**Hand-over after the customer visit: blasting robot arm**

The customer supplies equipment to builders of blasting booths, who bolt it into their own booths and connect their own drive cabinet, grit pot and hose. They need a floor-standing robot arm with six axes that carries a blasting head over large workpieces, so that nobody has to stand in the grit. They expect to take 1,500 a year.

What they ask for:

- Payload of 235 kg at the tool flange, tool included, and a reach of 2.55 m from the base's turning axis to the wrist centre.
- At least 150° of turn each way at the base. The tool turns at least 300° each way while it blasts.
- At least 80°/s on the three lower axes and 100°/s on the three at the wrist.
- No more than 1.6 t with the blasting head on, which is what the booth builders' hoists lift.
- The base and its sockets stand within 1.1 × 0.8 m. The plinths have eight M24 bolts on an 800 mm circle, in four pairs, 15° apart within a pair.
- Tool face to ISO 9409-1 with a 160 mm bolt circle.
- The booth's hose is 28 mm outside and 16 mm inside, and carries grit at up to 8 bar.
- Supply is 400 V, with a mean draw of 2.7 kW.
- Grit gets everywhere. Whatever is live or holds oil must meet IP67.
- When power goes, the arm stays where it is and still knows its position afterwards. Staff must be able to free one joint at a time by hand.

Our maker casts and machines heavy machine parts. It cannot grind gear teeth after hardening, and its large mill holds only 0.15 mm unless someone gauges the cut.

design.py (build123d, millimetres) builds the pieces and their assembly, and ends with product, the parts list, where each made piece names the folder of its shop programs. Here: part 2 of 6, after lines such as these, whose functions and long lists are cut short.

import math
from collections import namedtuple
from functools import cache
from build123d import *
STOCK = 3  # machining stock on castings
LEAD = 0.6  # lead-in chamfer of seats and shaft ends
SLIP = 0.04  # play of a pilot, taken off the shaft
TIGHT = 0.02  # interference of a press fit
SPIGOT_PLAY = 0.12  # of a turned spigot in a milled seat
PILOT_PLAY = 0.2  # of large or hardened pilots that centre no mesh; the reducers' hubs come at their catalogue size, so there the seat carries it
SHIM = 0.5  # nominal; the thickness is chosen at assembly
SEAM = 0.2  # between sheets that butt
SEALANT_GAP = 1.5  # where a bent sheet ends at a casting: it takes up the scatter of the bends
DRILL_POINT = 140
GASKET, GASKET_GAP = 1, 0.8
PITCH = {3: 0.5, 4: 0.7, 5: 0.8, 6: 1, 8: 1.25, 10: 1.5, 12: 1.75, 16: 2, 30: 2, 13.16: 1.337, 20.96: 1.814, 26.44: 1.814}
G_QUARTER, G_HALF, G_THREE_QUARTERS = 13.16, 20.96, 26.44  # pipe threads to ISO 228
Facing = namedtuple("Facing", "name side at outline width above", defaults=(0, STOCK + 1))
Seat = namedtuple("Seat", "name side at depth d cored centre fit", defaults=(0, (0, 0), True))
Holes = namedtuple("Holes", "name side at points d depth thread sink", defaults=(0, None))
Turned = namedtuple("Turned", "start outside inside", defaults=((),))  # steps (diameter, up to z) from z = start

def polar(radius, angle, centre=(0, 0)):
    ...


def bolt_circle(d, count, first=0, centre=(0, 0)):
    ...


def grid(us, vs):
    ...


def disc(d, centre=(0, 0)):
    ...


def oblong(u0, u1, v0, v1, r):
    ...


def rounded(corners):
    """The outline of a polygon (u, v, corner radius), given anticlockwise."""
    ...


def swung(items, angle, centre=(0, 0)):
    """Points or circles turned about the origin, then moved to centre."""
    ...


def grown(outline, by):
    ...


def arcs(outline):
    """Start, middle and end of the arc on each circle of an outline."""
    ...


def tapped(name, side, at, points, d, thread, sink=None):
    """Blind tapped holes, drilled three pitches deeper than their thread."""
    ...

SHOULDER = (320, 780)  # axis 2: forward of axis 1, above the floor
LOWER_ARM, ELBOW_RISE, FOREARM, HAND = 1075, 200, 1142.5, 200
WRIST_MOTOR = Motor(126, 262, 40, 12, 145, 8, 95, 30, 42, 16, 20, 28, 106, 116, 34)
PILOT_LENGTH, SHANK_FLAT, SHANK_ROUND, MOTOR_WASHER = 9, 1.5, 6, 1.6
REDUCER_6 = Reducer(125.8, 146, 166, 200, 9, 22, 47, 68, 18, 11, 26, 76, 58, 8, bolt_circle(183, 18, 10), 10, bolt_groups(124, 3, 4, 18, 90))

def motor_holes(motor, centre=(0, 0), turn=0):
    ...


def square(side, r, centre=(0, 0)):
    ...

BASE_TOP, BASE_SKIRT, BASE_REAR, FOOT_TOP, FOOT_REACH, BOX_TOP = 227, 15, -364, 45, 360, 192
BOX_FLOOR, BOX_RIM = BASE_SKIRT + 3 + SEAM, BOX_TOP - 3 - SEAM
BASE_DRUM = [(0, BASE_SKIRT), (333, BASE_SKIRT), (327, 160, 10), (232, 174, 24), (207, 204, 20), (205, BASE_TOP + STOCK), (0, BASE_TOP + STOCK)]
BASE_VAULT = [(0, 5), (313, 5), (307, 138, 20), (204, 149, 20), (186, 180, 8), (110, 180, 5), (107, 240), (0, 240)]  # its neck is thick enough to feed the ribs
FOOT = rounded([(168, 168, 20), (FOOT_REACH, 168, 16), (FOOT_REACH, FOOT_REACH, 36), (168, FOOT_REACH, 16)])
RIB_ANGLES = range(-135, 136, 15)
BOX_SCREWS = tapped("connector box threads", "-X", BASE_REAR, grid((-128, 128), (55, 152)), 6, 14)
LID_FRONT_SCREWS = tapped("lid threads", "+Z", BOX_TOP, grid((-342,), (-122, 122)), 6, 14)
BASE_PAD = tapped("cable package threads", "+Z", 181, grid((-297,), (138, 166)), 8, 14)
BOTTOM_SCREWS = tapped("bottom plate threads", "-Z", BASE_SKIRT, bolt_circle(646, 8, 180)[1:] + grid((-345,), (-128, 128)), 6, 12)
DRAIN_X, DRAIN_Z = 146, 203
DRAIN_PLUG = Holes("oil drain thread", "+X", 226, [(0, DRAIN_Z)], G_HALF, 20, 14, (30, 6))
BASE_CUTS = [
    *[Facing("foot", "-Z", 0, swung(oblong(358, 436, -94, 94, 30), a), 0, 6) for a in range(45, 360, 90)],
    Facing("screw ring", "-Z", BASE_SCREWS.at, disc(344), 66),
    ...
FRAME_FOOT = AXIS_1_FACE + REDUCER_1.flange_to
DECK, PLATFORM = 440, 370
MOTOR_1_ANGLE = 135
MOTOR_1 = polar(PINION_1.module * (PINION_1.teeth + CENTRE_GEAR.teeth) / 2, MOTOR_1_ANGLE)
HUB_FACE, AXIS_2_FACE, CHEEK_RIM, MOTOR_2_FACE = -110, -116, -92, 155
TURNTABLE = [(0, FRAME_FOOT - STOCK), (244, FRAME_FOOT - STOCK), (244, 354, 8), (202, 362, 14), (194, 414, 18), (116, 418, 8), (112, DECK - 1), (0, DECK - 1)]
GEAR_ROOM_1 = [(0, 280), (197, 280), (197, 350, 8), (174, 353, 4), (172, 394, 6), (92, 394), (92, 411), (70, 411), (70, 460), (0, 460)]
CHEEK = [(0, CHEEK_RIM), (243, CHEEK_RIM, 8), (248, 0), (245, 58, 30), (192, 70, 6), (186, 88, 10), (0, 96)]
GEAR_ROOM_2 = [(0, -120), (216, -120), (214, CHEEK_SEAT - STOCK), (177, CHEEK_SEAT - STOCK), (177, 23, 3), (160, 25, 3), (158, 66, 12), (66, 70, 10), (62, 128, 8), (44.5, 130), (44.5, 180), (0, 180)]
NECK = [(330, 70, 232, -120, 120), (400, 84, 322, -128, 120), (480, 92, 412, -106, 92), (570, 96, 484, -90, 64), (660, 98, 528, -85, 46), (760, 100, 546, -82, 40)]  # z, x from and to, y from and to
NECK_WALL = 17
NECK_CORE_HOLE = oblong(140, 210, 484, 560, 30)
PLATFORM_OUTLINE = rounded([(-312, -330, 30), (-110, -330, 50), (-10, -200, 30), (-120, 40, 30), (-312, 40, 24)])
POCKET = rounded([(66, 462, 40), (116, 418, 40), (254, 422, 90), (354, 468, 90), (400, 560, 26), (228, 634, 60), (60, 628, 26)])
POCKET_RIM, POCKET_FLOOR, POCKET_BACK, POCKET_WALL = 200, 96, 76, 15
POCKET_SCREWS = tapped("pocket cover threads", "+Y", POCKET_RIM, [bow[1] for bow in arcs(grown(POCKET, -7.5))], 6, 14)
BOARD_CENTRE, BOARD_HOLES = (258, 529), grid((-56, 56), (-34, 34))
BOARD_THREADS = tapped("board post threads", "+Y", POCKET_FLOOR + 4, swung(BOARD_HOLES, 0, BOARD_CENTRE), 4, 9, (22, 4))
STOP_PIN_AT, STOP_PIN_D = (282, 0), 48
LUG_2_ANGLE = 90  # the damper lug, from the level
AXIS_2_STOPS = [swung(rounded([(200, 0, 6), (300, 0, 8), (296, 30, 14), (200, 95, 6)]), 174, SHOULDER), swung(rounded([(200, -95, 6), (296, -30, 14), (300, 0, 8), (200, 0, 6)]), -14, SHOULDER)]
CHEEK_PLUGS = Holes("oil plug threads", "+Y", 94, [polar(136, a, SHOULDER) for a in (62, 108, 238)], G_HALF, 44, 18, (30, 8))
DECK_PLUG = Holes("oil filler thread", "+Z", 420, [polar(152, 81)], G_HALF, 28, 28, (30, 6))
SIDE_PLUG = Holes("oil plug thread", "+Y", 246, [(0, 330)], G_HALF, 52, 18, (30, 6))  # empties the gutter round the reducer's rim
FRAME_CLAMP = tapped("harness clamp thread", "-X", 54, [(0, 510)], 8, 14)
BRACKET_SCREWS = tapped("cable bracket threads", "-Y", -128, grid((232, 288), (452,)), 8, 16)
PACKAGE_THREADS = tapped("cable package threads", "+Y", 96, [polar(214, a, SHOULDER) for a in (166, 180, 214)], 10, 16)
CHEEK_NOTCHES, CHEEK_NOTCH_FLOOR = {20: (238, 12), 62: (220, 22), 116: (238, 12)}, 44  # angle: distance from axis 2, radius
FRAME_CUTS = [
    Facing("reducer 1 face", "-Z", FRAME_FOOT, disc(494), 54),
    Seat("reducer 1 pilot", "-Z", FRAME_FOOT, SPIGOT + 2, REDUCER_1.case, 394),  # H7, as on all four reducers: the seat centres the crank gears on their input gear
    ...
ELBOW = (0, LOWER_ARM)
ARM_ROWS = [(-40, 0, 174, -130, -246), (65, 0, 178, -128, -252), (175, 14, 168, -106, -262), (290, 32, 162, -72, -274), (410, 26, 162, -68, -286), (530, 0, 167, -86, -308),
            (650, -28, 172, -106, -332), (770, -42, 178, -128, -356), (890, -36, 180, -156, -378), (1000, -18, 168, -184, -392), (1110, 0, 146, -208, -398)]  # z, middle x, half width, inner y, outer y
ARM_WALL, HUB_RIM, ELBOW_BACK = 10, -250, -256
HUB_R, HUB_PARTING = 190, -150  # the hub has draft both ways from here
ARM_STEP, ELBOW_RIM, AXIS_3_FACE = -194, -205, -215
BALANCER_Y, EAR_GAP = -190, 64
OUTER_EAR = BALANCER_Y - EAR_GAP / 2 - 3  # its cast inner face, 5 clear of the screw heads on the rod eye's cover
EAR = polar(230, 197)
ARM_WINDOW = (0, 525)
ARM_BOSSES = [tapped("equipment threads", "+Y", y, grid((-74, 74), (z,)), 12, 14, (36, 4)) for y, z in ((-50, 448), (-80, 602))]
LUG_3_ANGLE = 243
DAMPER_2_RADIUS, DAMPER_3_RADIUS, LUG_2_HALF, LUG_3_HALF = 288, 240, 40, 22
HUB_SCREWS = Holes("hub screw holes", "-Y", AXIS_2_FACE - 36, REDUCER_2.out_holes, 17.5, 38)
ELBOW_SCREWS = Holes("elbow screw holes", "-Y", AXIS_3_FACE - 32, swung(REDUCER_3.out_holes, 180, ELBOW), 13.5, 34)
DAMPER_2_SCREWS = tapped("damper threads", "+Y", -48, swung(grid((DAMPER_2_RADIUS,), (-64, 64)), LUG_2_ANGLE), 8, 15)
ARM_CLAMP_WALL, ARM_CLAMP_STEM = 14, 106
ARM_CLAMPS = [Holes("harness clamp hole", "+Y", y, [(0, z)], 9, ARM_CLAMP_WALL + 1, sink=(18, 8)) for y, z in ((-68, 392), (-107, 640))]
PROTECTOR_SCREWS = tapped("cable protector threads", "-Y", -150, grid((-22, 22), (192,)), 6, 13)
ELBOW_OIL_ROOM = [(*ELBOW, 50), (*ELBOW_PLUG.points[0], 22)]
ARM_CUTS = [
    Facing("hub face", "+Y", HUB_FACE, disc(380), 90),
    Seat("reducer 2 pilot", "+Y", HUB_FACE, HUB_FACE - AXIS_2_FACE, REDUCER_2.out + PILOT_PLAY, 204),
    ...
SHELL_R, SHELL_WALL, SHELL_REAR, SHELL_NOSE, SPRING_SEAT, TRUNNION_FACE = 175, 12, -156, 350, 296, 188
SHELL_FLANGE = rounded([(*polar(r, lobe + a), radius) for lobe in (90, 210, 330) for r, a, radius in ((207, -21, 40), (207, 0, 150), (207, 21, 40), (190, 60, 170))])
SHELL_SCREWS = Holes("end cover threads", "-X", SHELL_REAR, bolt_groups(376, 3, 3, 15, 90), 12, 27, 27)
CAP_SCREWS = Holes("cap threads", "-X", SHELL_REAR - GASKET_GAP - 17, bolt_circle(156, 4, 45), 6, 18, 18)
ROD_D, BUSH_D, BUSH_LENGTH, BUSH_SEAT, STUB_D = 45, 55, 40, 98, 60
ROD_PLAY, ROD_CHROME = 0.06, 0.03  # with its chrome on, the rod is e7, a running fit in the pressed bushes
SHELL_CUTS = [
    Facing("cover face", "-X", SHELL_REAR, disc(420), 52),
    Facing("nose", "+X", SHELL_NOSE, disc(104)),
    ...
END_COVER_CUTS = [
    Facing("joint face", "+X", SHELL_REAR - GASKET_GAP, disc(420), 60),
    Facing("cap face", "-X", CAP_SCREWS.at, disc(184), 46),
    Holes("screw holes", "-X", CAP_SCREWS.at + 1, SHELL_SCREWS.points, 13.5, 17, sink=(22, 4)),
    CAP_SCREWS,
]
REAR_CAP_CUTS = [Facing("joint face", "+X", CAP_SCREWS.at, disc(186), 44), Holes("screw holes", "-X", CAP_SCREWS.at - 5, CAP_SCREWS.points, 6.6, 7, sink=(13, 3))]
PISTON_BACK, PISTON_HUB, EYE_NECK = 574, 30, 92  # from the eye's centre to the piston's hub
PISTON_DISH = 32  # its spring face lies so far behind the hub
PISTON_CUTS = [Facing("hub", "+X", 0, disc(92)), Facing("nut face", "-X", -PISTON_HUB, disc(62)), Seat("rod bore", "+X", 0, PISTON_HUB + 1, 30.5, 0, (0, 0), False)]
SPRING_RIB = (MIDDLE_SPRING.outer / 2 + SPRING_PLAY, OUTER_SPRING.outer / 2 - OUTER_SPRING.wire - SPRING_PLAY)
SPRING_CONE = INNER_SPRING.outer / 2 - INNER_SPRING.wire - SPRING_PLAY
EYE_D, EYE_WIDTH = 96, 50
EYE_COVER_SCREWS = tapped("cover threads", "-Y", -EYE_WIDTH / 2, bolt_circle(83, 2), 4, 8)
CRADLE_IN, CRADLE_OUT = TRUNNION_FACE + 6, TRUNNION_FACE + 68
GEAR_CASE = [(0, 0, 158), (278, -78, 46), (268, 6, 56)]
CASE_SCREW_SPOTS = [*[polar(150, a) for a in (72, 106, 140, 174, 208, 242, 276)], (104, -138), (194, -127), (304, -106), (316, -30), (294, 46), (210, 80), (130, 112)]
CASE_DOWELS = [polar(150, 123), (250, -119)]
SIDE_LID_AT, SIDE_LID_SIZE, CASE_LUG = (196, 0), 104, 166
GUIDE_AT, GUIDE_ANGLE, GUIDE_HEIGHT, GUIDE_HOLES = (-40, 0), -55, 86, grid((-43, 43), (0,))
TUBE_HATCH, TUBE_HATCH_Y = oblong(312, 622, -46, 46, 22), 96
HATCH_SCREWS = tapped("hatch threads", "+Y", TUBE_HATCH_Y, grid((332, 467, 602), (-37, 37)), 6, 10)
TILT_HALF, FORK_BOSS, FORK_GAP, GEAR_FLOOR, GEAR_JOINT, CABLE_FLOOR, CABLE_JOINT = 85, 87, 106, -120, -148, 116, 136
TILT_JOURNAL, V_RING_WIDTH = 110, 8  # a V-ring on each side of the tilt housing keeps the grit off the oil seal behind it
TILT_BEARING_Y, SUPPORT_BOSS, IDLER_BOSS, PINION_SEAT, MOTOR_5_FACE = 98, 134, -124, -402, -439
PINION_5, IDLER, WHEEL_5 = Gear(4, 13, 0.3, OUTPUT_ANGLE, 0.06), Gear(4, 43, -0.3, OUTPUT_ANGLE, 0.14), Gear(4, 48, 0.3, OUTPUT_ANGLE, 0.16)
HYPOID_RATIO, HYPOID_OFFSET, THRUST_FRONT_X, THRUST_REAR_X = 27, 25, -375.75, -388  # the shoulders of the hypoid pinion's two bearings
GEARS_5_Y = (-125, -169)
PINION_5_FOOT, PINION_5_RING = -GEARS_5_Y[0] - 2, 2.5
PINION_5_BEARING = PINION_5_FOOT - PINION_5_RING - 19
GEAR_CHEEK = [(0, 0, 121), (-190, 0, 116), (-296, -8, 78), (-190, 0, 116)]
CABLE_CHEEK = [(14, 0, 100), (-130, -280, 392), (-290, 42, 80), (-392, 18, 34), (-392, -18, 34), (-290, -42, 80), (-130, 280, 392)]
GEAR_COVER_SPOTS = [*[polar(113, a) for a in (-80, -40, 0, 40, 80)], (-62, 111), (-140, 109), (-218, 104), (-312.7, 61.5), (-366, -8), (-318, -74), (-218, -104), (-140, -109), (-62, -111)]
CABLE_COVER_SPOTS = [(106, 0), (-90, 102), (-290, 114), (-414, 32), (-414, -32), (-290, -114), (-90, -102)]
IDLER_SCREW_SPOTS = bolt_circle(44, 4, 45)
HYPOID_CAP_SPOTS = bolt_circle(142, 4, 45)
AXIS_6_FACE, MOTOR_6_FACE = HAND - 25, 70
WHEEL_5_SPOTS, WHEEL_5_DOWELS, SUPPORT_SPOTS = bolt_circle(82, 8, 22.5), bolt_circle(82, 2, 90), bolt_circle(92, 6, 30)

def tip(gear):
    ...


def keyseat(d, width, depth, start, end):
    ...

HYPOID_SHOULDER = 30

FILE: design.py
HYPOID_SHAFT = Turned(-89, [(35, -80), (32.6, -76), (35 + TIGHT, HYPOID_SHOULDER), (39, PINION_5_BEARING - 6), (40 + TIGHT, PINION_5_FOOT), (tip(PINION_5), 1 - GEARS_5_Y[1])])
HYPOID_KEY = keyseat(35, 10, 5, HYPOID_SHOULDER - 85, HYPOID_SHOULDER - 5)
# The hypoid pinion runs in two steep taper roller bearings of its own, which take all its thrust; motor 5 only turns it
PINION_CARRIER = Turned(MOTOR_5_FACE, [(162, PINION_SEAT - SHIM), (WRIST_MOTOR.pilot - SPIGOT_PLAY, PINION_SEAT + 6), (WRIST_MOTOR.pilot - 5, PINION_SEAT + 10), (WRIST_MOTOR.pilot - SPIGOT_PLAY, -355)],
                        [(WRIST_MOTOR.pilot + SLIP, MOTOR_5_FACE + PILOT_LENGTH + 1), (72 - 2 * TIGHT, THRUST_REAR_X), (64, THRUST_FRONT_X), (72 - 2 * TIGHT, -355)])
PINION_CARRIER_CUTS = [*[Facing("side", "-Z", PINION_SEAT, swung(oblong(WRIST_MOTOR.side / 2, 86, -62, 62, 10.5), angle), 0, PINION_SEAT - MOTOR_5_FACE + 1) for angle in range(0, 360, 90)],
                       Holes("screw holes", "-Z", MOTOR_5_FACE, motor_holes(WRIST_MOTOR), 9, PINION_SEAT - MOTOR_5_FACE)]
# The idler runs on two taper roller bearings, back to back. Its axle shifts on wide screw holes to set the backlash of both meshes, and is clamped on a friction shim
IDLER_RIB, FRICTION_SHIM = (20 - IDLER_BOSS, 22.5 - IDLER_BOSS), 0.2
IDLER_BLANK = Turned(-GEARS_5_Y[0], [(tip(IDLER), -GEARS_5_Y[1])], [(110 - 2 * TIGHT, IDLER_RIB[0]), (102, IDLER_RIB[1]), (110 - 2 * TIGHT, -GEARS_5_Y[1])])
IDLER_AXLE = Turned(FRICTION_SHIM - IDLER_BOSS, [(80 - TIGHT, IDLER_RIB[1] + 20 + SHIM), (92, IDLER_RIB[1] + 25)])
IDLER_AXLE_HOLES = Holes("screw holes", "+Z", 157, IDLER_SCREW_SPOTS, 15, 34, sink=(24, 15))
WHEEL_5_BLANK = Turned(80, [(50 - PILOT_PLAY, TILT_HALF), (TILT_JOURNAL + TIGHT, 123), (124, -GEARS_5_Y[0]), (tip(WHEEL_5), -GEARS_5_Y[1])], [(26, 132), (106, -GEARS_5_Y[1])])
WHEEL_5_HOLES = Holes("screw holes", "+Z", 132, WHEEL_5_SPOTS, 13.5, 48)
WHEEL_5_DOWEL_HOLES = Holes("dowel holes", "+Z", 122, WHEEL_5_DOWELS, 8, 38, sink=(10, 11))
WHEEL_5_CUTS = [WHEEL_5_HOLES, WHEEL_5_DOWEL_HOLES]
SUPPORT_SHAFT = Turned(80, [(76 - SPIGOT_PLAY, TILT_HALF), (TILT_JOURNAL + TIGHT, 123 + SHIM), (130, SUPPORT_BOSS)], [(66, SUPPORT_BOSS)])
SUPPORT_HOLES = Holes("screw holes", "+Z", 122, SUPPORT_SPOTS, 9, 38, sink=(14, 13))
HYPOID_CAP = Turned(54, [(78, 92), (122 - SPIGOT_PLAY, 98), (117, 102), (122 - SPIGOT_PLAY, CABLE_FLOOR - 4), (160, CABLE_FLOOR + 4)], [(54, 60), (62 - 2 * TIGHT, CABLE_FLOOR + 4)])
HYPOID_CAP_HOLES = Holes("screw holes", "+Z", CABLE_FLOOR + 1, HYPOID_CAP_SPOTS, 9, 6, sink=(15, 4))
STOP_PIN = Turned(212, [(36, 262), (42, 292), (60, FRAME_FOOT), (STOP_PIN_D - 0.1, FRAME_FOOT + 13.8), (42, FRAME_FOOT + 22.2), (STOP_PIN_D - 0.1, FRAME_FOOT + 50)])
BALANCER_ROD = Turned(-PISTON_BACK - 64, [(30, -PISTON_BACK - 22), (27, -PISTON_BACK - 16), (30.4, -PISTON_BACK), (ROD_D - (ROD_PLAY + 2 * ROD_CHROME), -EYE_NECK), (27, -EYE_NECK + 5), (30, -EYE_NECK + 31)])
GUIDE_BUSH = Turned(0, [(BUSH_D + 3 * TIGHT, BUSH_LENGTH)], [(ROD_D + 3 * TIGHT, BUSH_LENGTH)])  # its bore closes as it is pressed in
PIVOT_BEARING_Y = CRADLE_OUT - 48
PIVOT_STUB = Turned(TRUNNION_FACE - 5, [(STUB_D - SPIGOT_PLAY, PIVOT_BEARING_Y), (45 + TIGHT, PIVOT_BEARING_Y + 22.8)], [(17.5, PIVOT_BEARING_Y + 22.8)])
EYE_SHAFT = Turned(-39, [(35 - TIGHT, 11.5), (45 - SLIP, 62)], [(13.5, 25), (22, 62)])
EYE_SPACER = Turned(-EAR_GAP / 2, [(45 - SLIP, -11.5)], [(35.05, -11.5)])
EYE_COVER = Turned(11.6, [(72 - SPIGOT_PLAY, 17), (68.8, 20), (72 - SPIGOT_PLAY, EYE_WIDTH / 2), (92, EYE_WIDTH / 2 + 2.5)], [(62, EYE_WIDTH / 2 + 2.5)])
EYE_COVER_HOLES = Holes("screw holes", "+Z", EYE_WIDTH / 2 + 2.5, EYE_COVER_SCREWS.points, 4.5, 3)
TOOL_DISC = Turned(AXIS_6_FACE - 7, [(162, AXIS_6_FACE), (200, HAND)], [(REDUCER_6.out + SPIGOT_PLAY, AXIS_6_FACE), (40, HAND - 8), (100, HAND)])  # ISO 9409-1-160-11-M12
DISC_SCREWS = Holes("reducer screw holes", "+Z", AXIS_6_FACE + 11, REDUCER_6.out_holes, 11, 12, sink=(17, 15))
TOOL_SPOTS = bolt_circle(160, 12, 90)
DISC_CUTS = [DISC_SCREWS, tapped("tool threads", "+Z", HAND, TOOL_SPOTS[1:], 12, 17)._replace(depth=20), Holes("dowel hole", "+Z", HAND, TOOL_SPOTS[:1], 12, 12)]
DISC_RIM_HOLES = [Holes("calibration hole", side, way * 100, [(0, HAND - 12)], d, 7) for side, way, d in (("+Y", 1, 10), ("+X", 1, 4), ("-X", -1, 4))]
DISC_RIM_HOLES.append(Holes("index hole", "+Y", 100, [(0, HAND - 21)], 3, 4))
ADAPTER_FACE, ADAPTER_WEB, ADAPTER_BORE = HAND + 16, 12, 26
TOOL_ADAPTER = Turned(HAND - 6, [(100 - SPIGOT_PLAY, HAND), (188, ADAPTER_FACE)], [(84, ADAPTER_FACE - ADAPTER_WEB), (ADAPTER_BORE, ADAPTER_FACE)])
ADAPTER_SCREWS = Holes("flange screw holes", "+Z", ADAPTER_FACE, TOOL_SPOTS[2:5] + TOOL_SPOTS[8:11], 13.5, 17)
HEAD_SPOTS = bolt_circle(60, 4, 45)
HEAD_SCREWS = Holes("head screw holes", "+Z", ADAPTER_FACE, HEAD_SPOTS, 9, ADAPTER_WEB + 1)
ADAPTER_CUTS = [ADAPTER_SCREWS, HEAD_SCREWS, Holes("dowel hole", "+Z", ADAPTER_FACE, TOOL_SPOTS[:1], 12, 17)]

# ---- Blast head and cable guide
HEAD_R, HEAD_HALF, HEAD_FOOT = 74, 36, 82  # its thickness
# A side-entry swivel on the line of axis 6 stands between adapter and head. Its shaft turns with the head; a stay keeps its housing,
# and with it the hose, still on the tilt housing, so axis 6 neither winds nor twists the hose
SWIVEL_D, SWIVEL_SHAFT_D, SWIVEL_LENGTH, SWIVEL_COLLAR, SWIVEL_SPIGOT, SWIVEL_GAP = 128, 80, 56, 3, 5, 0.1
HEAD_SEAT, SWIVEL_INLET = ADAPTER_FACE + SWIVEL_LENGTH, ADAPTER_FACE + SWIVEL_LENGTH / 2
HEAD_X = HEAD_SEAT + HEAD_FOOT
# The grit goes from the swivel through a rubber liner in the head's foot into an angle nozzle holder, and meets only rubber, ceramic and carbide
HOSE_BORE, HOSE_D, HOLDER_D, HOLDER_LENGTH, HOLDER_COLLAR, NOZZLE_THREAD, NOZZLE_WASHER = 16, 28, 42, 80, 10, 20, 3
HOLDER_INLET, LINER_BORE, LINER_SEAT, LINER_SQUEEZE = HOLDER_COLLAR + HEAD_HALF, HOSE_D + 1, 14, 3
LINER_LENGTH = HEAD_FOOT - SWIVEL_SPIGOT - LINER_SEAT + LINER_SQUEEZE
# The hose coupling screws into the swivel's G3/4 inlet with thread sealant. Its four screws bite 4 into the hose's wall of 6
COUPLING_THREAD, COUPLING_PIPE, COUPLING_NECK, COUPLING_D, COUPLING_LENGTH = 12, 27, 51, 42, 116
SWIVEL_PORT = Holes("inlet thread", "+X", SWIVEL_D / 2, [(0, SWIVEL_INLET)], G_THREE_QUARTERS, COUPLING_THREAD, COUPLING_THREAD)
HOSE_SCREWS = [Holes("hose screw thread", side, way * (COUPLING_D / 2 - 1), [(0, COUPLING_LENGTH - 18)], 4, 10.2, 10.2, (8, 2)) for side, way in (("+X", 1), ("-X", -1), ("+Y", 1), ("-Y", -1))]
HOLDER_SCREWS = Holes("clamp screw threads", "+X", HOLDER_D / 2 + 22, grid((-14, 14), (0,)), 8, 24, 24, (15, 33))
HEAD_CUTS = [
    Facing("foot", "-X", -HEAD_FOOT, square(104, 11)), tapped("foot threads", "-X", -HEAD_FOOT, HEAD_SPOTS, 8, 20),
    Facing("collar face", "-Y", -HEAD_HALF, disc(66)), Seat("holder bore", "-Y", -HEAD_HALF, 2 * HEAD_HALF, HOLDER_D), HOLDER_SCREWS,
    Holes("liner bore", "-X", -HEAD_FOOT, [(0, 0)], LINER_BORE, HEAD_FOOT - LINER_SEAT + 2),
]
GUIDE_BORE = 56  # a motor plug passes beside all the other cables; the split bush goes in after them
GUIDE_FOOT_HOLES = Holes("screw holes", "+Z", 8 - GUIDE_HEIGHT, GUIDE_HOLES, 9, 9, sink=(15, 4))
GUIDE_CUTS = [Facing("sole", "-Z", -GUIDE_HEIGHT, oblong(-62, 62, -36, 36, 11)), Seat("bush seat", "+X", 22, 45, GUIDE_BORE, GUIDE_BORE - 2 * STOCK), GUIDE_FOOT_HOLES]

# ---- Sheet metal: a Bent is drawn along the middle of its sheet; the inside radius is one thickness
Bent = namedtuple("Bent", "axis span t line cuts notches", defaults=((),))
Notch = namedtuple("Notch", "side at corners")  # a polygon cut from the edge of a leg, and on round its bend
Flat = namedtuple("Flat", "t outline cuts")
BOX_REAR, BOX_HALF, BOX_MIDDLE = -606, 280, 103.5


def through(side, at, points, d, thread=0):
    return Holes("threads" if thread else "holes", side, at, points, d, thread or 7, thread)


def clinched(side, at, points, d):
    return through(side, at, points, CLINCH_NUTS[d][0])


def window(side, at, outline):
    return Facing("window", side, at + (6 if side[0] == "-" else -6), outline, 0, 7)


def gasket(outline, width, spots, d):
    return Flat(GASKET, outline, [window("+Z", GASKET, grown(outline, -width)), through("+Z", GASKET, spots, d)])


CLINCH_NUTS = {4: (5.4, 7.9, 2), 6: (8.75, 11, 4.1)}  # self-clinching nuts: hole, body, height
CLINCH_SHANK = 2.2
PLATE_SCREWS = through("-X", BOX_REAR, grid((-262, 262), (55, 152)), 6.6)
BLIND_CENTRES, BLIND_HOLES = [(156, BOX_MIDDLE), (-38, BOX_MIDDLE)], grid((-82, 82), (-58, 58))
BLIND_SPOTS = [spot for centre in BLIND_CENTRES for spot in swung(BLIND_HOLES, 0, centre)]
POWER_SOCKET_AT, SIGNAL_SOCKET_AT, SOCKET_HOLES = (-178, BOX_MIDDLE), (-230, BOX_MIDDLE), grid((-16, 16), (-51.5, 51.5))
LID_REAR_SCREWS = through("+Z", BOX_TOP + 2, grid((-586,), (-240, 240)), 6.6)
BASE_CLAMP = through("+Z", BASE_SKIRT + 3, [(-418, -40)], 8, 3)
EARTH_SCREWS, EARTH_WAYS, EARTH_PITCH = clinched("+Z", BASE_SKIRT + 3, grid((-580,), (-100, 10)), 6), 8, 11
INSERT_BACK, POTTING = -10, 12
# The sides stand on the box's floor, which ends just short of the base; sealant closes these seams, and a sponge strip the lid
BOX_CORNER, BOX_LIP = 38, -574
BOX_SIDE = Bent("Z", (BOX_FLOOR, BOX_RIM), 3, [(BASE_REAR - 1.5, 112), (BASE_REAR - 1.5, BOX_HALF - BOX_CORNER), (BASE_REAR - BOX_CORNER, BOX_HALF - 1.5), (BOX_REAR + 4.5, BOX_HALF - 1.5), (BOX_REAR + 4.5, 250)],
                [through("-X", BASE_REAR - 3, BOX_SCREWS.points[2:], 6.6), clinched("-X", BOX_REAR + 3, PLATE_SCREWS.points[2:], 6)],
                [Notch("+Y", BOX_HALF, [(BOX_REAR - 40, z - 3), (BOX_REAR + 12, z - 3), (BOX_REAR + 12, z + 3), (BOX_REAR - 40, z + 3)]) for z in (BOX_FLOOR, BOX_RIM)])
LID_STRIP = [(BOX_LIP + SEAM, BOX_HALF - 4.5), (BASE_REAR - BOX_CORNER + 3, BOX_HALF - 4.5), (BASE_REAR + 1, BOX_HALF - BOX_CORNER - 2.5)]  # half of its middle line
CONNECTOR_PLATE = Bent("Y", (-BOX_HALF, BOX_HALF), 3, [(BOX_LIP, BOX_TOP - 1.5), (BOX_REAR + 1.5, BOX_TOP - 1.5), (BOX_REAR + 1.5, BASE_SKIRT + 1.5), (BASE_REAR - SEALANT_GAP, BASE_SKIRT + 1.5)], [
    PLATE_SCREWS, BASE_CLAMP, EARTH_SCREWS, clinched("+Z", BOX_TOP, LID_REAR_SCREWS.points, 6), through("-X", BOX_REAR, [SIGNAL_SOCKET_AT], 16.2),
    *[window("-X", BOX_REAR, swung(oblong(-72, 72, -52, 52, 12), 0, centre)) for centre in BLIND_CENTRES],
    clinched("-X", BOX_REAR, BLIND_SPOTS, 6),
    window("-X", BOX_REAR, swung(oblong(-18, 18, -43, 43, 3), 0, POWER_SOCKET_AT)),  # cut-out of a size 16 B heavy-duty housing
    clinched("-X", BOX_REAR, swung(SOCKET_HOLES, 0, POWER_SOCKET_AT), 4)],
    [Notch("+Z", BASE_SKIRT + 3, [(BASE_REAR + 1, way * (BOX_HALF - BOX_CORNER)), (BASE_REAR + 1, way * (BOX_HALF + 1)), (BASE_REAR - BOX_CORNER, way * (BOX_HALF + 1))]) for way in (1, -1)])
BOX_LID = Bent("X", (BOX_REAR, BASE_REAR - BOX_CORNER), 2, [(-BOX_HALF - 3, 172), (-BOX_HALF - 3, BOX_TOP + 1), (BOX_HALF + 3, BOX_TOP + 1), (BOX_HALF + 3, 172)],
               [LID_REAR_SCREWS, through("+Z", BOX_TOP + 2, LID_FRONT_SCREWS.points, 6.6)])
LID_EDGE = [(BASE_REAR + 7, 98), (-324, 98), (-324, 146), (BASE_REAR + 7, 146), (BASE_REAR + 7, BOX_HALF - BOX_CORNER), (-394, BOX_HALF - 1), (BOX_LID.span[1], BOX_HALF - 1)]
LID_NOSE = [(x, -y) for x, y in LID_EDGE[::-1]] + LID_EDGE
BLIND_PLATE = Flat(2, oblong(-92, 92, -70, 70, 12), [through("+Z", 2, BLIND_HOLES, 6.6)])
# The bottom plate shuts the base against grit; the harness hangs clear of it
BOTTOM_PLATE = Flat(3, [(0, 0, 331), (BASE_REAR + 10, 140, 10), (BASE_REAR + 10, -140, 10)], [through("+Z", 3, BOTTOM_SCREWS.points, 6.6)])
BRACKET_CLAMP = through("+Z", 420, [(260, -272)], 8, 5)
CABLE_BRACKET = Bent("X", (215, 305), 5, [(BRACKET_SCREWS.at - 2.5, 470), (BRACKET_SCREWS.at - 2.5, BRACKET_CLAMP.at - 2.5), (-296, BRACKET_CLAMP.at - 2.5)],
                     [through("-Y", BRACKET_SCREWS.at - 5, BRACKET_SCREWS.points, 9), BRACKET_CLAMP])
BUTTONS, GUARD_HOLES = [(17 * (k - 2.5), 0) for k in range(6)], grid((-62, 62), (0,))
POCKET_COVER = Flat(3, POCKET, [through("+Z", 3, POCKET_SCREWS.points, 6.6), through("+Z", 3, swung(BUTTONS, 0, BOARD_CENTRE), 12), clinched("+Z", 3, swung(GUARD_HOLES, 0, BOARD_CENTRE), 4)])
BUTTON_GUARD = Bent("X", (-72, 72), 1.5, [(-17, 16), (-17, 0.75), (17, 0.75), (17, 16)], [through("+Z", 1.5, BUTTONS, 13), through("+Z", 1.5, GUARD_HOLES, 4.5)])
BATTERY = (64, 34, 34)
BATTERY_STRAP = Bent("Y", (-9, 9), 1, [(-57, 0.5), (-32.7, 0.5), (-32.7, BATTERY[2] + 0.5), (32.7, BATTERY[2] + 0.5), (32.7, 0.5), (57, 0.5)], [through("+Z", 1, grid((-50, 50), (0,)), 4.5)])
SIDE_LID = Flat(3, square(SIDE_LID_SIZE, 12), [through("+Z", 3, grid((-42, 42), (-42, 42)), 6.6)])
ZERO_PLATE = Flat(2, rounded([(-13, -22, 6), (6, -22, 3), (13, 0, 1), (6, 22, 3), (-13, 22, 6)]), [through("+Z", 2, [(0, 0)], 4.5)])
# The swivel's stay stands on reducer 6's flange, under two of its screws, with a vee against the case's nose. It holds the hose coupling in a rubber grommet,
# so the swivel's housing floats; a sight hole leaves the tool disc's calibration and index holes open
STAY_T, STAY_HALF, STAY_FOOT, STAY_OUT, STAY_EYE = 5, 28, AXIS_6_FACE - REDUCER_6.flange_from, 110, 35
STAY_SCREWS, STAY_VEE = through("-X", STAY_FOOT, [REDUCER_6.case_holes[0], REDUCER_6.case_holes[-1]], 9), 180 / len(REDUCER_6.case_holes)
STAY_ROOT = (REDUCER_6.case / 2 + SEAM) / math.cos(math.radians(STAY_VEE))
SWIVEL_STAY = Bent("Z", (-STAY_HALF, STAY_HALF), STAY_T, [(STAY_FOOT + STAY_T / 2, 80), (STAY_FOOT + STAY_T / 2, STAY_OUT - STAY_T / 2), (SWIVEL_INLET + STAY_HALF, STAY_OUT - STAY_T / 2)],
                   [STAY_SCREWS, through("+Y", STAY_OUT, [(HAND - 10, 0)], 24), through("+Y", STAY_OUT, [(SWIVEL_INLET, 0)], STAY_EYE)],
                   [Notch("+X", STAY_FOOT + STAY_T, [(STAY_ROOT, 0), *[polar(2 * STAY_HALF, way * (90 + STAY_VEE), (STAY_ROOT, 0)) for way in (1, -1)]])])
POCKET_GASKET = gasket(POCKET, POCKET_WALL, POCKET_SCREWS.points, 6.6)
CASE_GASKET = gasket(GEAR_CASE, 18, CASE_SCREW_SPOTS + CASE_DOWELS, 6.6)
TUBE_GASKET = gasket(TUBE_HATCH, 17, HATCH_SCREWS.points, 6.6)
GEAR_GASKET = gasket(GEAR_CHEEK, 15, GEAR_COVER_SPOTS, 6.6)
CABLE_GASKET = gasket(CABLE_CHEEK, 15, CABLE_COVER_SPOTS, 6.6)
SHELL_GASKET = Flat(GASKET, SHELL_FLANGE, [window("+Z", GASKET, disc(328)), through("+Z", GASKET, SHELL_SCREWS.points, 13.5)])

# ---- Moulded pieces and boards
DAMPER_HEIGHT, DAMPER_FLOOR, WRIST_DAMPER_HEIGHT = 32, 8, 20
PROTECTOR_MOUTH = oblong(-58, 74, PROTECTOR_SCREWS.at - 88, PROTECTOR_SCREWS.at - 1, 30)
PROTECTOR_HOLES = through("-Y", PROTECTOR_SCREWS.at - 4, PROTECTOR_SCREWS.points, 6.6)
# Two boots and a grommet shut the cable ways of axes 1, 4 and 5 against grit. Each sits where the harness stands still against it,
# and closes on a potted breakout or on round jackets
BUNDLE_1, BUNDLE_2, BUNDLE_4 = 38, 31, 20  # the harness above axis 1, in the lower arm and behind axis 4
BOOT_WALL, BOOT_1_NECK, BOOT_4_NECK, COVER_MOUTH = 2.5, (478, 501), (16, 32), 106
GROMMET_FLOOR, HAND_SOCKETS, HAND_CABLES = 104, (11, -11), (8.1, 6.2)  # the cables of motor 6: power, resolver
BOARD = oblong(-64, 64, -42, 42, 3)
HEADER_PEGS = grid((-59.3,), (-17, 3.6, 14.4))
BRAKE_AMPS = {1: 0.8, 2: 0.8, 3: 0.8, 4: 0.5, 5: 0.5, 6: 0.35}
BOARD_T, LOW_POST, HIGH_POST, KEY_REACH = 1.6, 10, 70, 12.5  # the keys stand 0.7 clear of their switches

# ---- Bought parts: bore, outside, width
BEARINGS = {"61830": (150, 190, 20), "22207": (35, 72, 23), "22209": (45, 85, 23), "32928": (140, 190, 32), "32926": (130, 180, 32),
            "32005": (25, 47, 15), "32922": (110, 150, 25), "32916": (80, 110, 20), "31306": (30, 72, 20.75), "32008": (40, 68, 19), "32007": (35, 62, 18)}
CONTACT_ANGLE, CUP_LIP = 13.5, 3  # of the tilt bearings, whose cups and cones are fitted apart
CAP_HEADS = {4: (7, 3), 6: (10, 5), 8: (13, 6), 10: (16, 8), 12: (18, 10), 16: (24, 14)}  # ISO 4762: head, key
BUTTON_HEADS = {4: (7.6, 2.2, 2.5), 6: (10.5, 3.3, 4), 8: (14, 4.4, 5)}  # ISO 7380: head, height, key


# ---- Features that the pieces share
def point(axis, at, spot=(0, 0)):
    u, v = spot[:2]
    return Vector({"X": (at, u, v), "Y": (u, at, v), "Z": (u, v, at)}[axis[-1]])


def outward(side):
    return point(side, -1 if side[0] == "-" else 1)


def across(axis, at):
    return {"X": Plane.YZ.offset(at), "Y": Plane.XZ.offset(-at), "Z": Plane.XY.offset(at)}[axis[-1]]


def on(side, at, spot=(0, 0), turn=0):
    """The place on a face whose z points out of that side."""
    return Plane(point(side, at, spot), x_dir=point(side, 0, (1, 0)), z_dir=outward(side)).location * Rot(0, 0, turn)


def heads(holes, lift=0):
    """The places of the screws in a pattern of holes, lift above its face."""
    return [on(holes.side, holes.at, spot) * Pos(0, 0, lift) for spot in holes.points]


def sketch(axis, at, outline):
    with BuildSketch(across(axis, at), mode=Mode.PRIVATE) as drawn:
        if len(outline) == 1:
            with Locations(outline[0][:2]):
                Circle(outline[0][2])
        else:
            bows = arcs(outline)
            with BuildLine():
                for bow, following in zip(bows, bows[1:] + bows):
                    ThreePointArc(*bow)
                    Line(bow[2], following[0])
            make_face()
    return drawn.sketch


def prism(axis, outline, start, end, mode=Mode.ADD):
    extrude(sketch(axis, start, outline), abs(end - start), dir=point(axis, end - start).normalized(), mode=mode)


def pad(axis, outline, levels, mode=Mode.ADD, places=(Pos(),)):
    """A drafted pad or pocket through levels (place along the axis, inset of the outline, edge radius)."""
    with BuildPart(mode=Mode.PRIVATE) as lump:
        loft([sketch(axis, at, grown(outline, -inset)).face() for at, inset, _ in levels], ruled=True)
        for at, _, radius in levels:
            if radius:
                fillet([e for e in lump.edges() if all(abs((e @ t).dot(outward(axis)) - at) < 1e-3 for t in (0, 0.5))], radius)
    add([place * lump.part for place in places], mode=mode)


def flow(axis, sections, mode=Mode.ADD):
    """A smooth loft through sections (place along the axis, outline)."""
    loft([sketch(axis, at, outline).face() for at, outline in sections], mode=mode)


def spun(profile):
    """A solid of revolution about Z through (radius, z) or (radius, z, corner radius)."""
    with BuildPart(mode=Mode.PRIVATE) as lump:
        with BuildSketch(Plane.XZ) as half:
            with BuildLine():
                Polyline([p[:2] for p in profile], close=True)
            make_face()
            for r, z, radius in (p for p in profile if len(p) > 2):
                fillet(half.vertices().sort_by_distance((r, z, 0))[0], radius)
        revolve(axis=Axis.Z)
    return lump.part


def barrel(axis, profile, centres=((0, 0),), mode=Mode.ADD):
    """A revolved feature along an axis, at each centre."""
    solid = spun(profile)
    add([on(axis, 0, centre, 37) * solid for centre in centres], mode=mode)


def boss(axis, d, root, top, centres=((0, 0),), mode=Mode.ADD):
    """A round boss or cored hole, d across at its top, with three degrees of draft."""
    barrel(axis, [(0, root), (d / 2 + abs(top - root) / 20, root), (d / 2, top, 2), (0, top)], centres, mode)


def rod(axis, d, start, end, centres=((0, 0),), mode=Mode.ADD):
    barrel(axis, [(0, start), (d / 2, start), (d / 2, end), (0, end)], centres, mode)


def blend(part, radius):
    """Fillets the seam that the last feature made."""
    fillet(part.edges(Select.NEW), radius)


def tap_drill(d):
    return round((d - PITCH[d]) * 20) / 20


def point_length(d):
    """Drills over 25 mm are flat-ended."""
    return d / 2 / math.tan(math.radians(DRILL_POINT / 2)) * (d <= 25)

def hole_profile(holes):
    r = holes.d / 2
    core = tap_drill(holes.d) / 2 if 0 < holes.thread < holes.depth else r
    mouth = [(0, holes.sink[1]), (holes.sink[0] / 2, holes.sink[1]), (holes.sink[0] / 2, 0), (r, 0)] if holes.sink else [(0, 0.5), (r, 0.5)]
    step = [(r, -holes.thread), (core, -holes.thread)] if core < r else []
    return mouth + step + [(core, -holes.depth), (0, -holes.depth - point_length(2 * core))]


def cutters(f):
    """What a machined feature takes away."""
    if isinstance(f, Holes):
        drill = spun(hole_profile(f))
        return [place * drill for place in heads(f)]
    if isinstance(f, Seat):
        r = f.d / 2
        mouth = [(r + LEAD + 0.2, 0.2), (r, -LEAD)] if f.fit else [(r, 0.2)]
        return [on(f.side, f.at, f.centre, 23) * spun([(0, 0.2), *mouth, (r, -f.depth), (0, -f.depth)])]
    if len(f.outline) == 1 and f.width:
        r = f.outline[0][2]
        return [on(f.side, f.at, f.outline[0], 23) * spun([(r - f.width, 0), (r, 0), (r, f.above), (r - f.width, f.above)])]
    floor = sketch(f.side, f.at, f.outline)
    if "groove" in f.name and f.width:
        floor -= sketch(f.side, f.at, grown(f.outline, -f.width))
    return [extrude(floor, f.above, dir=outward(f.side), mode=Mode.PRIVATE)]


def machine(features):
    """Cuts faces, then seats, then holes from the piece that is being built."""
    for kind in (Facing, Seat, Holes):
        if solids := [solid for f in features if isinstance(f, kind) for solid in cutters(f)]:
            add(solids, mode=Mode.SUBTRACT)


def contour(start, steps, inside=False):
    """The (radius, z) line of a stepped shaft or bore, with a lead-in on each edge that stands out."""
    way, line = -1 if inside else 1, []
    for k, (d, end) in enumerate(steps):
        first, last = (not 0 <= n < len(steps) or way * (d - steps[n][0]) > 3 * LEAD for n in (k - 1, k + 1))
        line += [(d / 2 - way * LEAD, start), (d / 2, start + LEAD)] if first else [(d / 2, start)]
        line += [(d / 2, end - LEAD), (d / 2 - way * LEAD, end)] if last else [(d / 2, end)]
        start = end
    return line


def turn(shape):
    """Revolves a stepped piece about Z."""
    bore = contour(shape.start, shape.inside, True) if shape.inside else [(0, shape.start), (0, shape.outside[-1][1])]
    add(spun(contour(shape.start, shape.outside) + bore[::-1]))


# ---- Base and frame
@cache
def base_body():
    with BuildPart() as body:
        barrel("Z", BASE_DRUM)
        corners = [Rot(0, 0, angle) for angle in range(0, 360, 90)]
        pad("Z", FOOT, [(BASE_SKIRT, 0, 0), (FOOT_TOP, 1.5, 6)], places=corners)
        pad("Z", swung(oblong(364, 430, -88, 88, 30), 45), [(-STOCK, 1, 0), (BASE_SKIRT, 0, 0)], places=corners)
        pad("Z", oblong(244, 284, FOOT_REACH - 10, FOOT_REACH + 3, 3), [(BASE_SKIRT, 0, 0), (FOOT_TOP - 8, 1, 1)], places=corners)  # pads for the fixture
        gusset = loft([sketch("Z", z, oblong(-half, half, 230, reach, 6)).face() for z, half, reach in ((FOOT_TOP - 8, 10.5, 352), (156, 7.5, 288))], mode=Mode.PRIVATE)
        add([corner * Pos(x, 0, 0) * gusset for corner in (*corners[::2], corners[3]) for x in (-180, 180)])
        pad("Z", oblong(-318, -276, 112, 186, 8), [(BASE_SKIRT, -2.5, 0), (BASE_PAD.at + STOCK, 1, 0)])  # buttress beside the tunnel
        pad("Z", oblong(BASE_REAR - 5, -215, -153, 153, 12), [(BASE_SKIRT, 0, 0), (178, 3.5, 4)])  # cable tunnel
        pad("Z", oblong(BASE_REAR - 1, BASE_REAR + 12, -140, 140, 4), [(170, 0, 0), (BOX_TOP - 1, 0.6, 0)])
        for spot in LID_FRONT_SCREWS.points:
            pad("Z", square(42, 8, spot), [(170, 0, 0), (BOX_TOP + STOCK, 1, 0)])
        pad("Z", oblong(-318, -236, -48, 48, 10), [(165, 0, 0), (208, 2, 5)])  # axis 1 stop
        pad("Z", oblong(-312, -246, -26, 26, 8), [(200, 0, 0), (258, 2, 5)])
        pad("Z", rounded([(226, -15, 6), (323, -22, 6), (323, 22, 6), (226, 15, 6)]), [(150, 0, 0), (181, 1.5, 3)], places=[Rot(0, 0, angle) for angle in RIB_ANGLES])
        pad("Z", oblong(195, DRAIN_PLUG.at + STOCK, -20, 20, 4), [(165, 0, 0), (DRAIN_Z + 19, 1.5, 2)])  # drain boss
    return body.part


@cache
def base_room():
    with BuildPart() as room:
        barrel("Z", BASE_VAULT)
        pad("Z", oblong(-420, -240, -102, 102, 30), [(4, 0, 0), (132, 5, 20)])
    return room.part


def make_base():
    with BuildPart() as base:
        add(base_body())
        add(base_room(), mode=Mode.SUBTRACT)
        machine(BASE_CUTS)
    return base.part


def neck_section(x0, x1, y0, y1):
    return rounded([(x0 + 5, y0, 22), (x1 - 22, y0, 44), (x1, 0, 40), (x1 - 10, y1, 22), (x0 + 4, y1, 22), (x0, 0, 40)])


@cache
def frame_body():
    with BuildPart() as body:
        barrel("Z", TURNTABLE)
        flow("Z", [(z, neck_section(*row)) for z, *row in NECK])
        barrel("Y", CHEEK, [SHOULDER])
        for angle, (reach, r) in CHEEK_NOTCHES.items():
            pad("Y", swung([(reach, 0, r), (270, 0, r + 2)], angle, SHOULDER), [(CHEEK_NOTCH_FLOOR, 2, 3), (90, 0, 0)], Mode.SUBTRACT)
        pad("Y", swung(oblong(200, 250.5, -40, 40, 6), 156, SHOULDER), [(-84, 2, 3), (0, 0, 0), (40, 1, 3)])  # bed of the rating plate
        pad("Y", square(192, 26, SHOULDER), [(60, 0, 0), (MOTOR_2_FACE + STOCK, 4, 0)])
        blend(body, 8)
        pad("Y", POCKET, [(-30, 2, 0), (0, -5, 0), (POCKET_RIM + STOCK, 0, 0)])
        pad("Z", swung(rounded([(88, -102, 12), (272, -106, 20), (294, 0, 250), (272, 106, 20), (88, 102, 12)]), MOTOR_1_ANGLE), [(345, 0, 6), (DECK + STOCK, 2, 0)])
        pad("Z", rounded([(-190, 20, 6), (-190, 170, 6), (-274, 116, 60), (-298, 20, 6)]), [(343, 2, 6), (PLATFORM - 4, 0, 3)])  # web from the motor's pad to the platform
        pad("Y", oblong(-17, 17, 314, 340, 12), [(230, 0, 0), (249, 1, 2)], places=[Rot(0, 0, 19)])  # pad for the fixture
        pad("Z", PLATFORM_OUTLINE, [(312, 3, 10), (PLATFORM - 2, 0, 0)])
        prism("Z", rounded([(-308, -326, 28), (-122, -326, 20), (-122, -188, 10), (-226, -188, 10), (-226, 36, 10), (-308, 36, 22)]), 350, PLATFORM + STOCK)
        barrel("Z", [(0, FRAME_FOOT - STOCK), (41, FRAME_FOOT - STOCK), (43, 420), (0, 420)], [STOP_PIN_AT])
        for stop in AXIS_2_STOPS:
            pad("Y", stop, [(-44, 1.5, 4), (0, 0, 0), (14, 0.5, 4)])
        pad("Y", oblong(68, 140, 646, 752, 14), [(-88, 3, 6), (0, 0, 0), (52, 2, 8)])  # rear pad
        pad("Y", swung(oblong(190, 252, -62, 62, 10), LUG_2_ANGLE, SHOULDER), [(0, 0, 0), (73, 2, 6)])  # zero mark pad
        with BuildPart():  # bosses
            boss("Y", 36, 60, CHEEK_PLUGS.at + STOCK, CHEEK_PLUGS.points)
            boss("Y", 26, 30, PACKAGE_THREADS.at, PACKAGE_THREADS.points)
            pad("Y", oblong(-33, -19, 345, 412, 5), [(185, 0, 0), (218, 1, 3)])  # rib
            boss("Y", 36, 225, SIDE_PLUG.at + STOCK, SIDE_PLUG.points)
            boss("Z", 36, 405, DECK_PLUG.at + STOCK, DECK_PLUG.points)
            boss("X", 26, 110, FRAME_CLAMP.at, FRAME_CLAMP.points)
            pad("Y", oblong(212, 308, 430, 474, 12), [(-60, 0, 0), (BRACKET_SCREWS.at - STOCK, 2, 0)])
    return body.part


@cache
def frame_room():
    with BuildPart() as room:
        flow("Z", [(z, grown(neck_section(*row), -NECK_WALL)) for z, *row in NECK])  # neck and cheek are hollow
        pad("Y", POCKET, [(POCKET_BACK, 2, 8), (POCKET_RIM, 0, 0)], Mode.SUBTRACT)  # the pocket's floor keeps its thickness where the neck flares
        pad("Y", POCKET, [(-12, NECK_WALL + 6, 8), (POCKET_BACK, NECK_WALL + 6, 8)])
        barrel("Y", [(0, -16), (231, -16, 8), (229, 43, 18), (0, 43)], [SHOULDER])
        barrel("Y", [(0, -140), (232, -140), (230, -40, 8), (212, -20, 6), (193, -20, 6), (192, 34, 8), (176, 46, 8), (174, 100), (0, 100)], [SHOULDER], Mode.SUBTRACT)
        for angle, (reach, r) in CHEEK_NOTCHES.items():
            boss("Y", 2 * r + 18, 60, 8, [polar(reach, angle, SHOULDER)], Mode.SUBTRACT)
        barrel("Z", [(0, 300), (400, 300), (400, 368), (191, 368, 10), (188, 411, 16), (112, 411, 6), (110, 452, 10), (0, 452)], mode=Mode.SUBTRACT)
        barrel("Z", GEAR_ROOM_1)
        barrel("Z", [(0, 361), (44.5, 361, 5), (44.5, 460), (0, 460)], [MOTOR_1])
        barrel("Y", GEAR_ROOM_2, [SHOULDER])
        pad("Y", POCKET, [(POCKET_FLOOR, POCKET_WALL + 3, 6), (POCKET_RIM + 20, POCKET_WALL - 0.5, 0)])
        barrel("Y", [(0, POCKET_FLOOR - 2), (9.5, POCKET_FLOOR - 2), (9, BOARD_THREADS.at + STOCK), (0, BOARD_THREADS.at + STOCK)], BOARD_THREADS.points, Mode.SUBTRACT)  # seats of the board posts
        pad("Y", NECK_CORE_HOLE, [(-140, 0, 0), (-50, 3, 0)])
    return room.part


def make_frame():
    with BuildPart() as frame:
        add(frame_body())
        add(frame_room(), mode=Mode.SUBTRACT)
        machine(FRAME_CUTS)
    return frame.part


# ---- Lower arm
def arm_section(middle, half, inner, outer):
    """Flat toward the frame, crowned on the outside."""
    return swung(rounded([(-half, inner, 20), (-half + 10, outer + 26, 48), (0, outer - 3, 260), (half - 10, outer + 26, 48), (half, inner, 20)]), 0, (middle, 0))


@cache
def lower_arm_body():
    with BuildPart() as body:
        flow("Z", [(z, arm_section(*row)) for z, *row in ARM_ROWS])
        prism("X", rounded([(-440, 925, 5), (ELBOW_BACK + 8, 1100, 40), (-190, 1104, 5), (-190, 1300, 5), (-440, 1300, 5)]), -400, 400, Mode.SUBTRACT)  # the walls fall away to the elbow
        barrel("Y", [(0, -100), (404, -100), (328, ARM_STEP + STOCK, 30), (212, ARM_STEP + STOCK, 10), (194, -220, 10), (0, -220)], [ELBOW], Mode.SUBTRACT)
        barrel("Y", [(0, -20), (256, -20), (254, -104, 8), (200, -118, 20), (0, -118)], mode=Mode.SUBTRACT)  # hollow that clears the frame
        barrel("Y", [(0, HUB_FACE + STOCK), (HUB_R - 5, HUB_FACE + STOCK), (HUB_R, HUB_PARTING), (HUB_R - 2, HUB_RIM, 9), (0, HUB_RIM)])
        barrel("Y", [(0, ELBOW_BACK), (164, ELBOW_BACK, 10), (164, -216, 5), (157, -214), (156, ELBOW_RIM + STOCK), (137, ELBOW_RIM + STOCK), (136, AXIS_3_FACE + STOCK), (0, AXIS_3_FACE + STOCK)], [ELBOW])
        for outline in (ELBOW_OIL_ROOM[:1], [(*ELBOW, ELBOW_OIL_ROOM[1][2]), ELBOW_OIL_ROOM[1]]):  # oil room, and its way to the plug
            prism("Y", outline, -200, AXIS_3_FACE - 8, Mode.SUBTRACT)
        for start, end in ((-133, BALANCER_Y + EAR_GAP / 2 + 1), (HUB_RIM - 2, OUTER_EAR)):
            pad("Y", [(*EAR, 54), (*polar(70, 197), 112)], [(start, 1, 5), (end, 0, 3)])
        rod("Y", EYE_D + 10, OUTER_EAR, BALANCER_Y + EAR_GAP / 2 + 0.5, [EAR], Mode.SUBTRACT)
        boss("Y", 43, -150, BALANCER_Y + EAR_GAP / 2 - 2, [EAR])
        pad("Y", oblong(-90, 90, 259, 335, 14), [(-92, -2, 0), (DAMPER_2_SCREWS.at + STOCK, 1, 0)])  # damper lug: plinth, block, roof and zero mark
        pad("Y", oblong(-LUG_2_HALF - 5, LUG_2_HALF + 5, 262, 334, 10), [(-52, 0, 0), (3, 2, 5)])
        pad("Y", rounded([(-98, 320, 8), (98, 320, 8), (98, 342, 10), (0, 366, 200), (-98, 342, 10)]), [(-72, 0, 0), (-1, 3, 4)])
        pad("Y", oblong(-17, 17, 267, 348, 8), [(-6, 0, 0), (9 + STOCK, 1, 0)])
        for holes in ARM_BOSSES:
            barrel("Y", [(0, holes.at - 30), (28, holes.at - 30), (16, holes.at - 14, 10), (15, holes.at + STOCK), (0, holes.at + STOCK)], holes.points)
        pad("Y", swung(oblong(212, 270, -LUG_3_HALF - 4, LUG_3_HALF + 4, 8), LUG_3_ANGLE, ELBOW), [(-200, 0, 0), (-162, 2, 4)])  # axis 3 stop block
        pad("X", oblong(-18, 18, -16, 16, 12), [(-168, 0, 2), (168, 0, 2)], places=[Pos(30, -120, 270), Pos(0, -236, 1070)])  # pads for the fixture
        pad("X", oblong(-168, -134, 108, 146, 5), [(-140, 0, 0), (-172, 1, 2)])
        pad("X", oblong(-282, -218, 936, 984, 6), [(-180, 0, 0), (-206, 1, 2)])  # bed of the calibration plate
        boss("Y", 26, -296, -326, [(0, 545)])
    return body.part


@cache
def lower_arm_room():
    with BuildPart() as room:
        flow("Z", [(z, grown(arm_section(*row), -ARM_WALL)) for z, *row in ARM_ROWS])
        barrel("Y", [(0, -100), (418, -100), (333, ARM_STEP - 11, 36), (219, ARM_STEP - 11, 6), (202, -230, 12), (178, -231, 6), (170, ELBOW_BACK - 2, 6), (0, ELBOW_BACK - 2)], [ELBOW], Mode.SUBTRACT)
        barrel("Y", [(0, -20), (268, -20), (265, -112, 14), (202, -130, 10), (180, HUB_SCREWS.at, 10), (0, HUB_SCREWS.at)], mode=Mode.SUBTRACT)
        pad("Y", oblong(-36, 36, 160, 204, 14), [(-120, 0, 0), (PROTECTOR_SCREWS.at - STOCK, 1, 0)], Mode.SUBTRACT)
        for holes in ARM_CLAMPS:
            boss("Y", 26, holes.at + 4, holes.at - ARM_CLAMP_WALL, holes.points, Mode.SUBTRACT)
        prism("Z", square(900, 5), -100, 30, Mode.SUBTRACT)
        barrel("Y", [(0, -90), (105, -90), (105, HUB_SCREWS.at - STOCK), (170, HUB_SCREWS.at - STOCK, 6), (174, -300), (0, -300)])
        pad("Y", [(0, 30, 130), (0, 150, 74)], [(-215, 2, 0), (-300, 0, 0)])  # arch over the hub
        pad("Y", [(0, 965, 78), (0, LOWER_ARM - 10, 126)], [(-300, 2, 0), (-440, 0, 0)])  # elbow opening
        boss("Y", 258, ELBOW_BACK - 6, ELBOW_SCREWS.at - STOCK, [ELBOW])
        pad("Y", oblong(-27, 27, 278, 326, 12), [(-110, 0, 0), (-16, 3, 6)])  # inside the damper lug
        pad("Y", swung(oblong(-36, 36, -50, 50, 26), 0, ARM_WINDOW), [(-130, 0, 0), (-50, 2, 0)])
    return room.part


def make_lower_arm():
    with BuildPart() as arm:
        add(lower_arm_body())
        add(lower_arm_room(), mode=Mode.SUBTRACT)
        machine(ARM_CUTS)
    return arm.part


# ---- Balancer
def spring_rib(face, way):
    """The (radius, x) line of the rib between the middle and the outer spring, from the inside out."""
    return [(SPRING_RIB[0], face), (SPRING_RIB[0] + 0.5, face + 8 * way), (SPRING_RIB[1] - 0.5, face + 8 * way), (SPRING_RIB[1], face)]


@cache
def shell_body():
    with BuildPart() as body:
        barrel("X", [(0, SHELL_REAR), (SHELL_R, SHELL_REAR), (SHELL_R, 300, 10), (150, 316, 20), (50, 328, 10), (46, SHELL_NOSE + STOCK), (0, SHELL_NOSE + STOCK)])
        for way in (1, -1):
            barrel("Y", [(0, way * 150), (56, way * 150), (47, way * (TRUNNION_FACE + STOCK)), (0, way * (TRUNNION_FACE + STOCK))])
            blend(body, 8)
            pad("Y", oblong(-11, 11, 40, 70, 5), [(way * 155, 0, 0), (way * (TRUNNION_FACE - 4), 1.5, 2)])
        pad("X", SHELL_FLANGE, [(SHELL_REAR - STOCK, 0, 0), (SHELL_REAR + 26, 0, 3)])
        pad("Y", rounded([(40, 165, 4), (140, 165, 4), (112, 210, 12), (68, 210, 12)]), [(-9, 1, 2), (0, 0, 0), (9, 1, 2)])
        pad("Y", oblong(78, 102, 164, 181, 4), [(-26, 1, 2), (0, 0, 0), (26, 1, 2)])  # cross rib of the lifting eye
        pad("Y", oblong(262, 288, -12, 12, 4), [(SHELL_R - 6, 0, 0), (SHELL_R + 2.5, 0.5, 1)])  # pad for the fixture
    return body.part


@cache
def shell_room():
    with BuildPart() as room:
        barrel("X", [(0, -180), (SHELL_R - SHELL_WALL, -180), (SHELL_R - SHELL_WALL, SPRING_SEAT, 4), *spring_rib(SPRING_SEAT, -1)[::-1],
                     (SPRING_CONE, SPRING_SEAT), (SPRING_CONE - 2, SPRING_SEAT - 6, 2), (46, SPRING_SEAT - 6, 10), (40, 240, 4), (24.5, 240), (24.5, 380), (0, 380)])
    return room.part


def make_balancer_shell():
    with BuildPart() as shell:
        add(shell_body())
        add(shell_room(), mode=Mode.SUBTRACT)
        machine(SHELL_CUTS)
    return shell.part


@cache
def end_cover_body():
    with BuildPart() as body:
        face = SHELL_REAR - GASKET_GAP + STOCK
        pad("X", SHELL_FLANGE, [(face, 0.2, 0), (face - 5, 0, 0), (CAP_SCREWS.at - 2, 1, 3)])
        boss("X", 312, face + 1, face - 5, mode=Mode.SUBTRACT)
        boss("X", 100, CAP_SCREWS.at - 6, face, mode=Mode.SUBTRACT)
    return body.part


def make_balancer_end_cover():
    with BuildPart() as cover:
        add(end_cover_body())
        machine(END_COVER_CUTS)
    return cover.part


@cache
def rear_cap_body():
    x = CAP_SCREWS.at
    with BuildPart() as body:
        barrel("X", [(0, x - 19), (44, x - 19, 4), (56, x + STOCK), (89, x + STOCK), (88, x - 7, 2), (60, x - 7, 4), (48, x - 25, 8), (0, x - 25)])
    return body.part


def make_balancer_cap():
    with BuildPart() as cap:
        add(rear_cap_body())
        machine(REAR_CAP_CUTS)
    return cap.part


@cache
def piston_body():
    face, back = -PISTON_DISH, -PISTON_DISH - 18
    with BuildPart() as body:  # the cone and a rib centre the springs
        barrel("X", [(0, STOCK), (42, STOCK), (SPRING_CONE - 3, face + 10, 6), (SPRING_CONE, face), *spring_rib(face, 1),
                     (160, face), (159, back), (40, back, 4), (34, -PISTON_HUB - STOCK, 2), (0, -PISTON_HUB - STOCK)])
    return body.part


def make_piston():
    with BuildPart() as piston:
        add(piston_body())
        machine(PISTON_CUTS)
    return piston.part
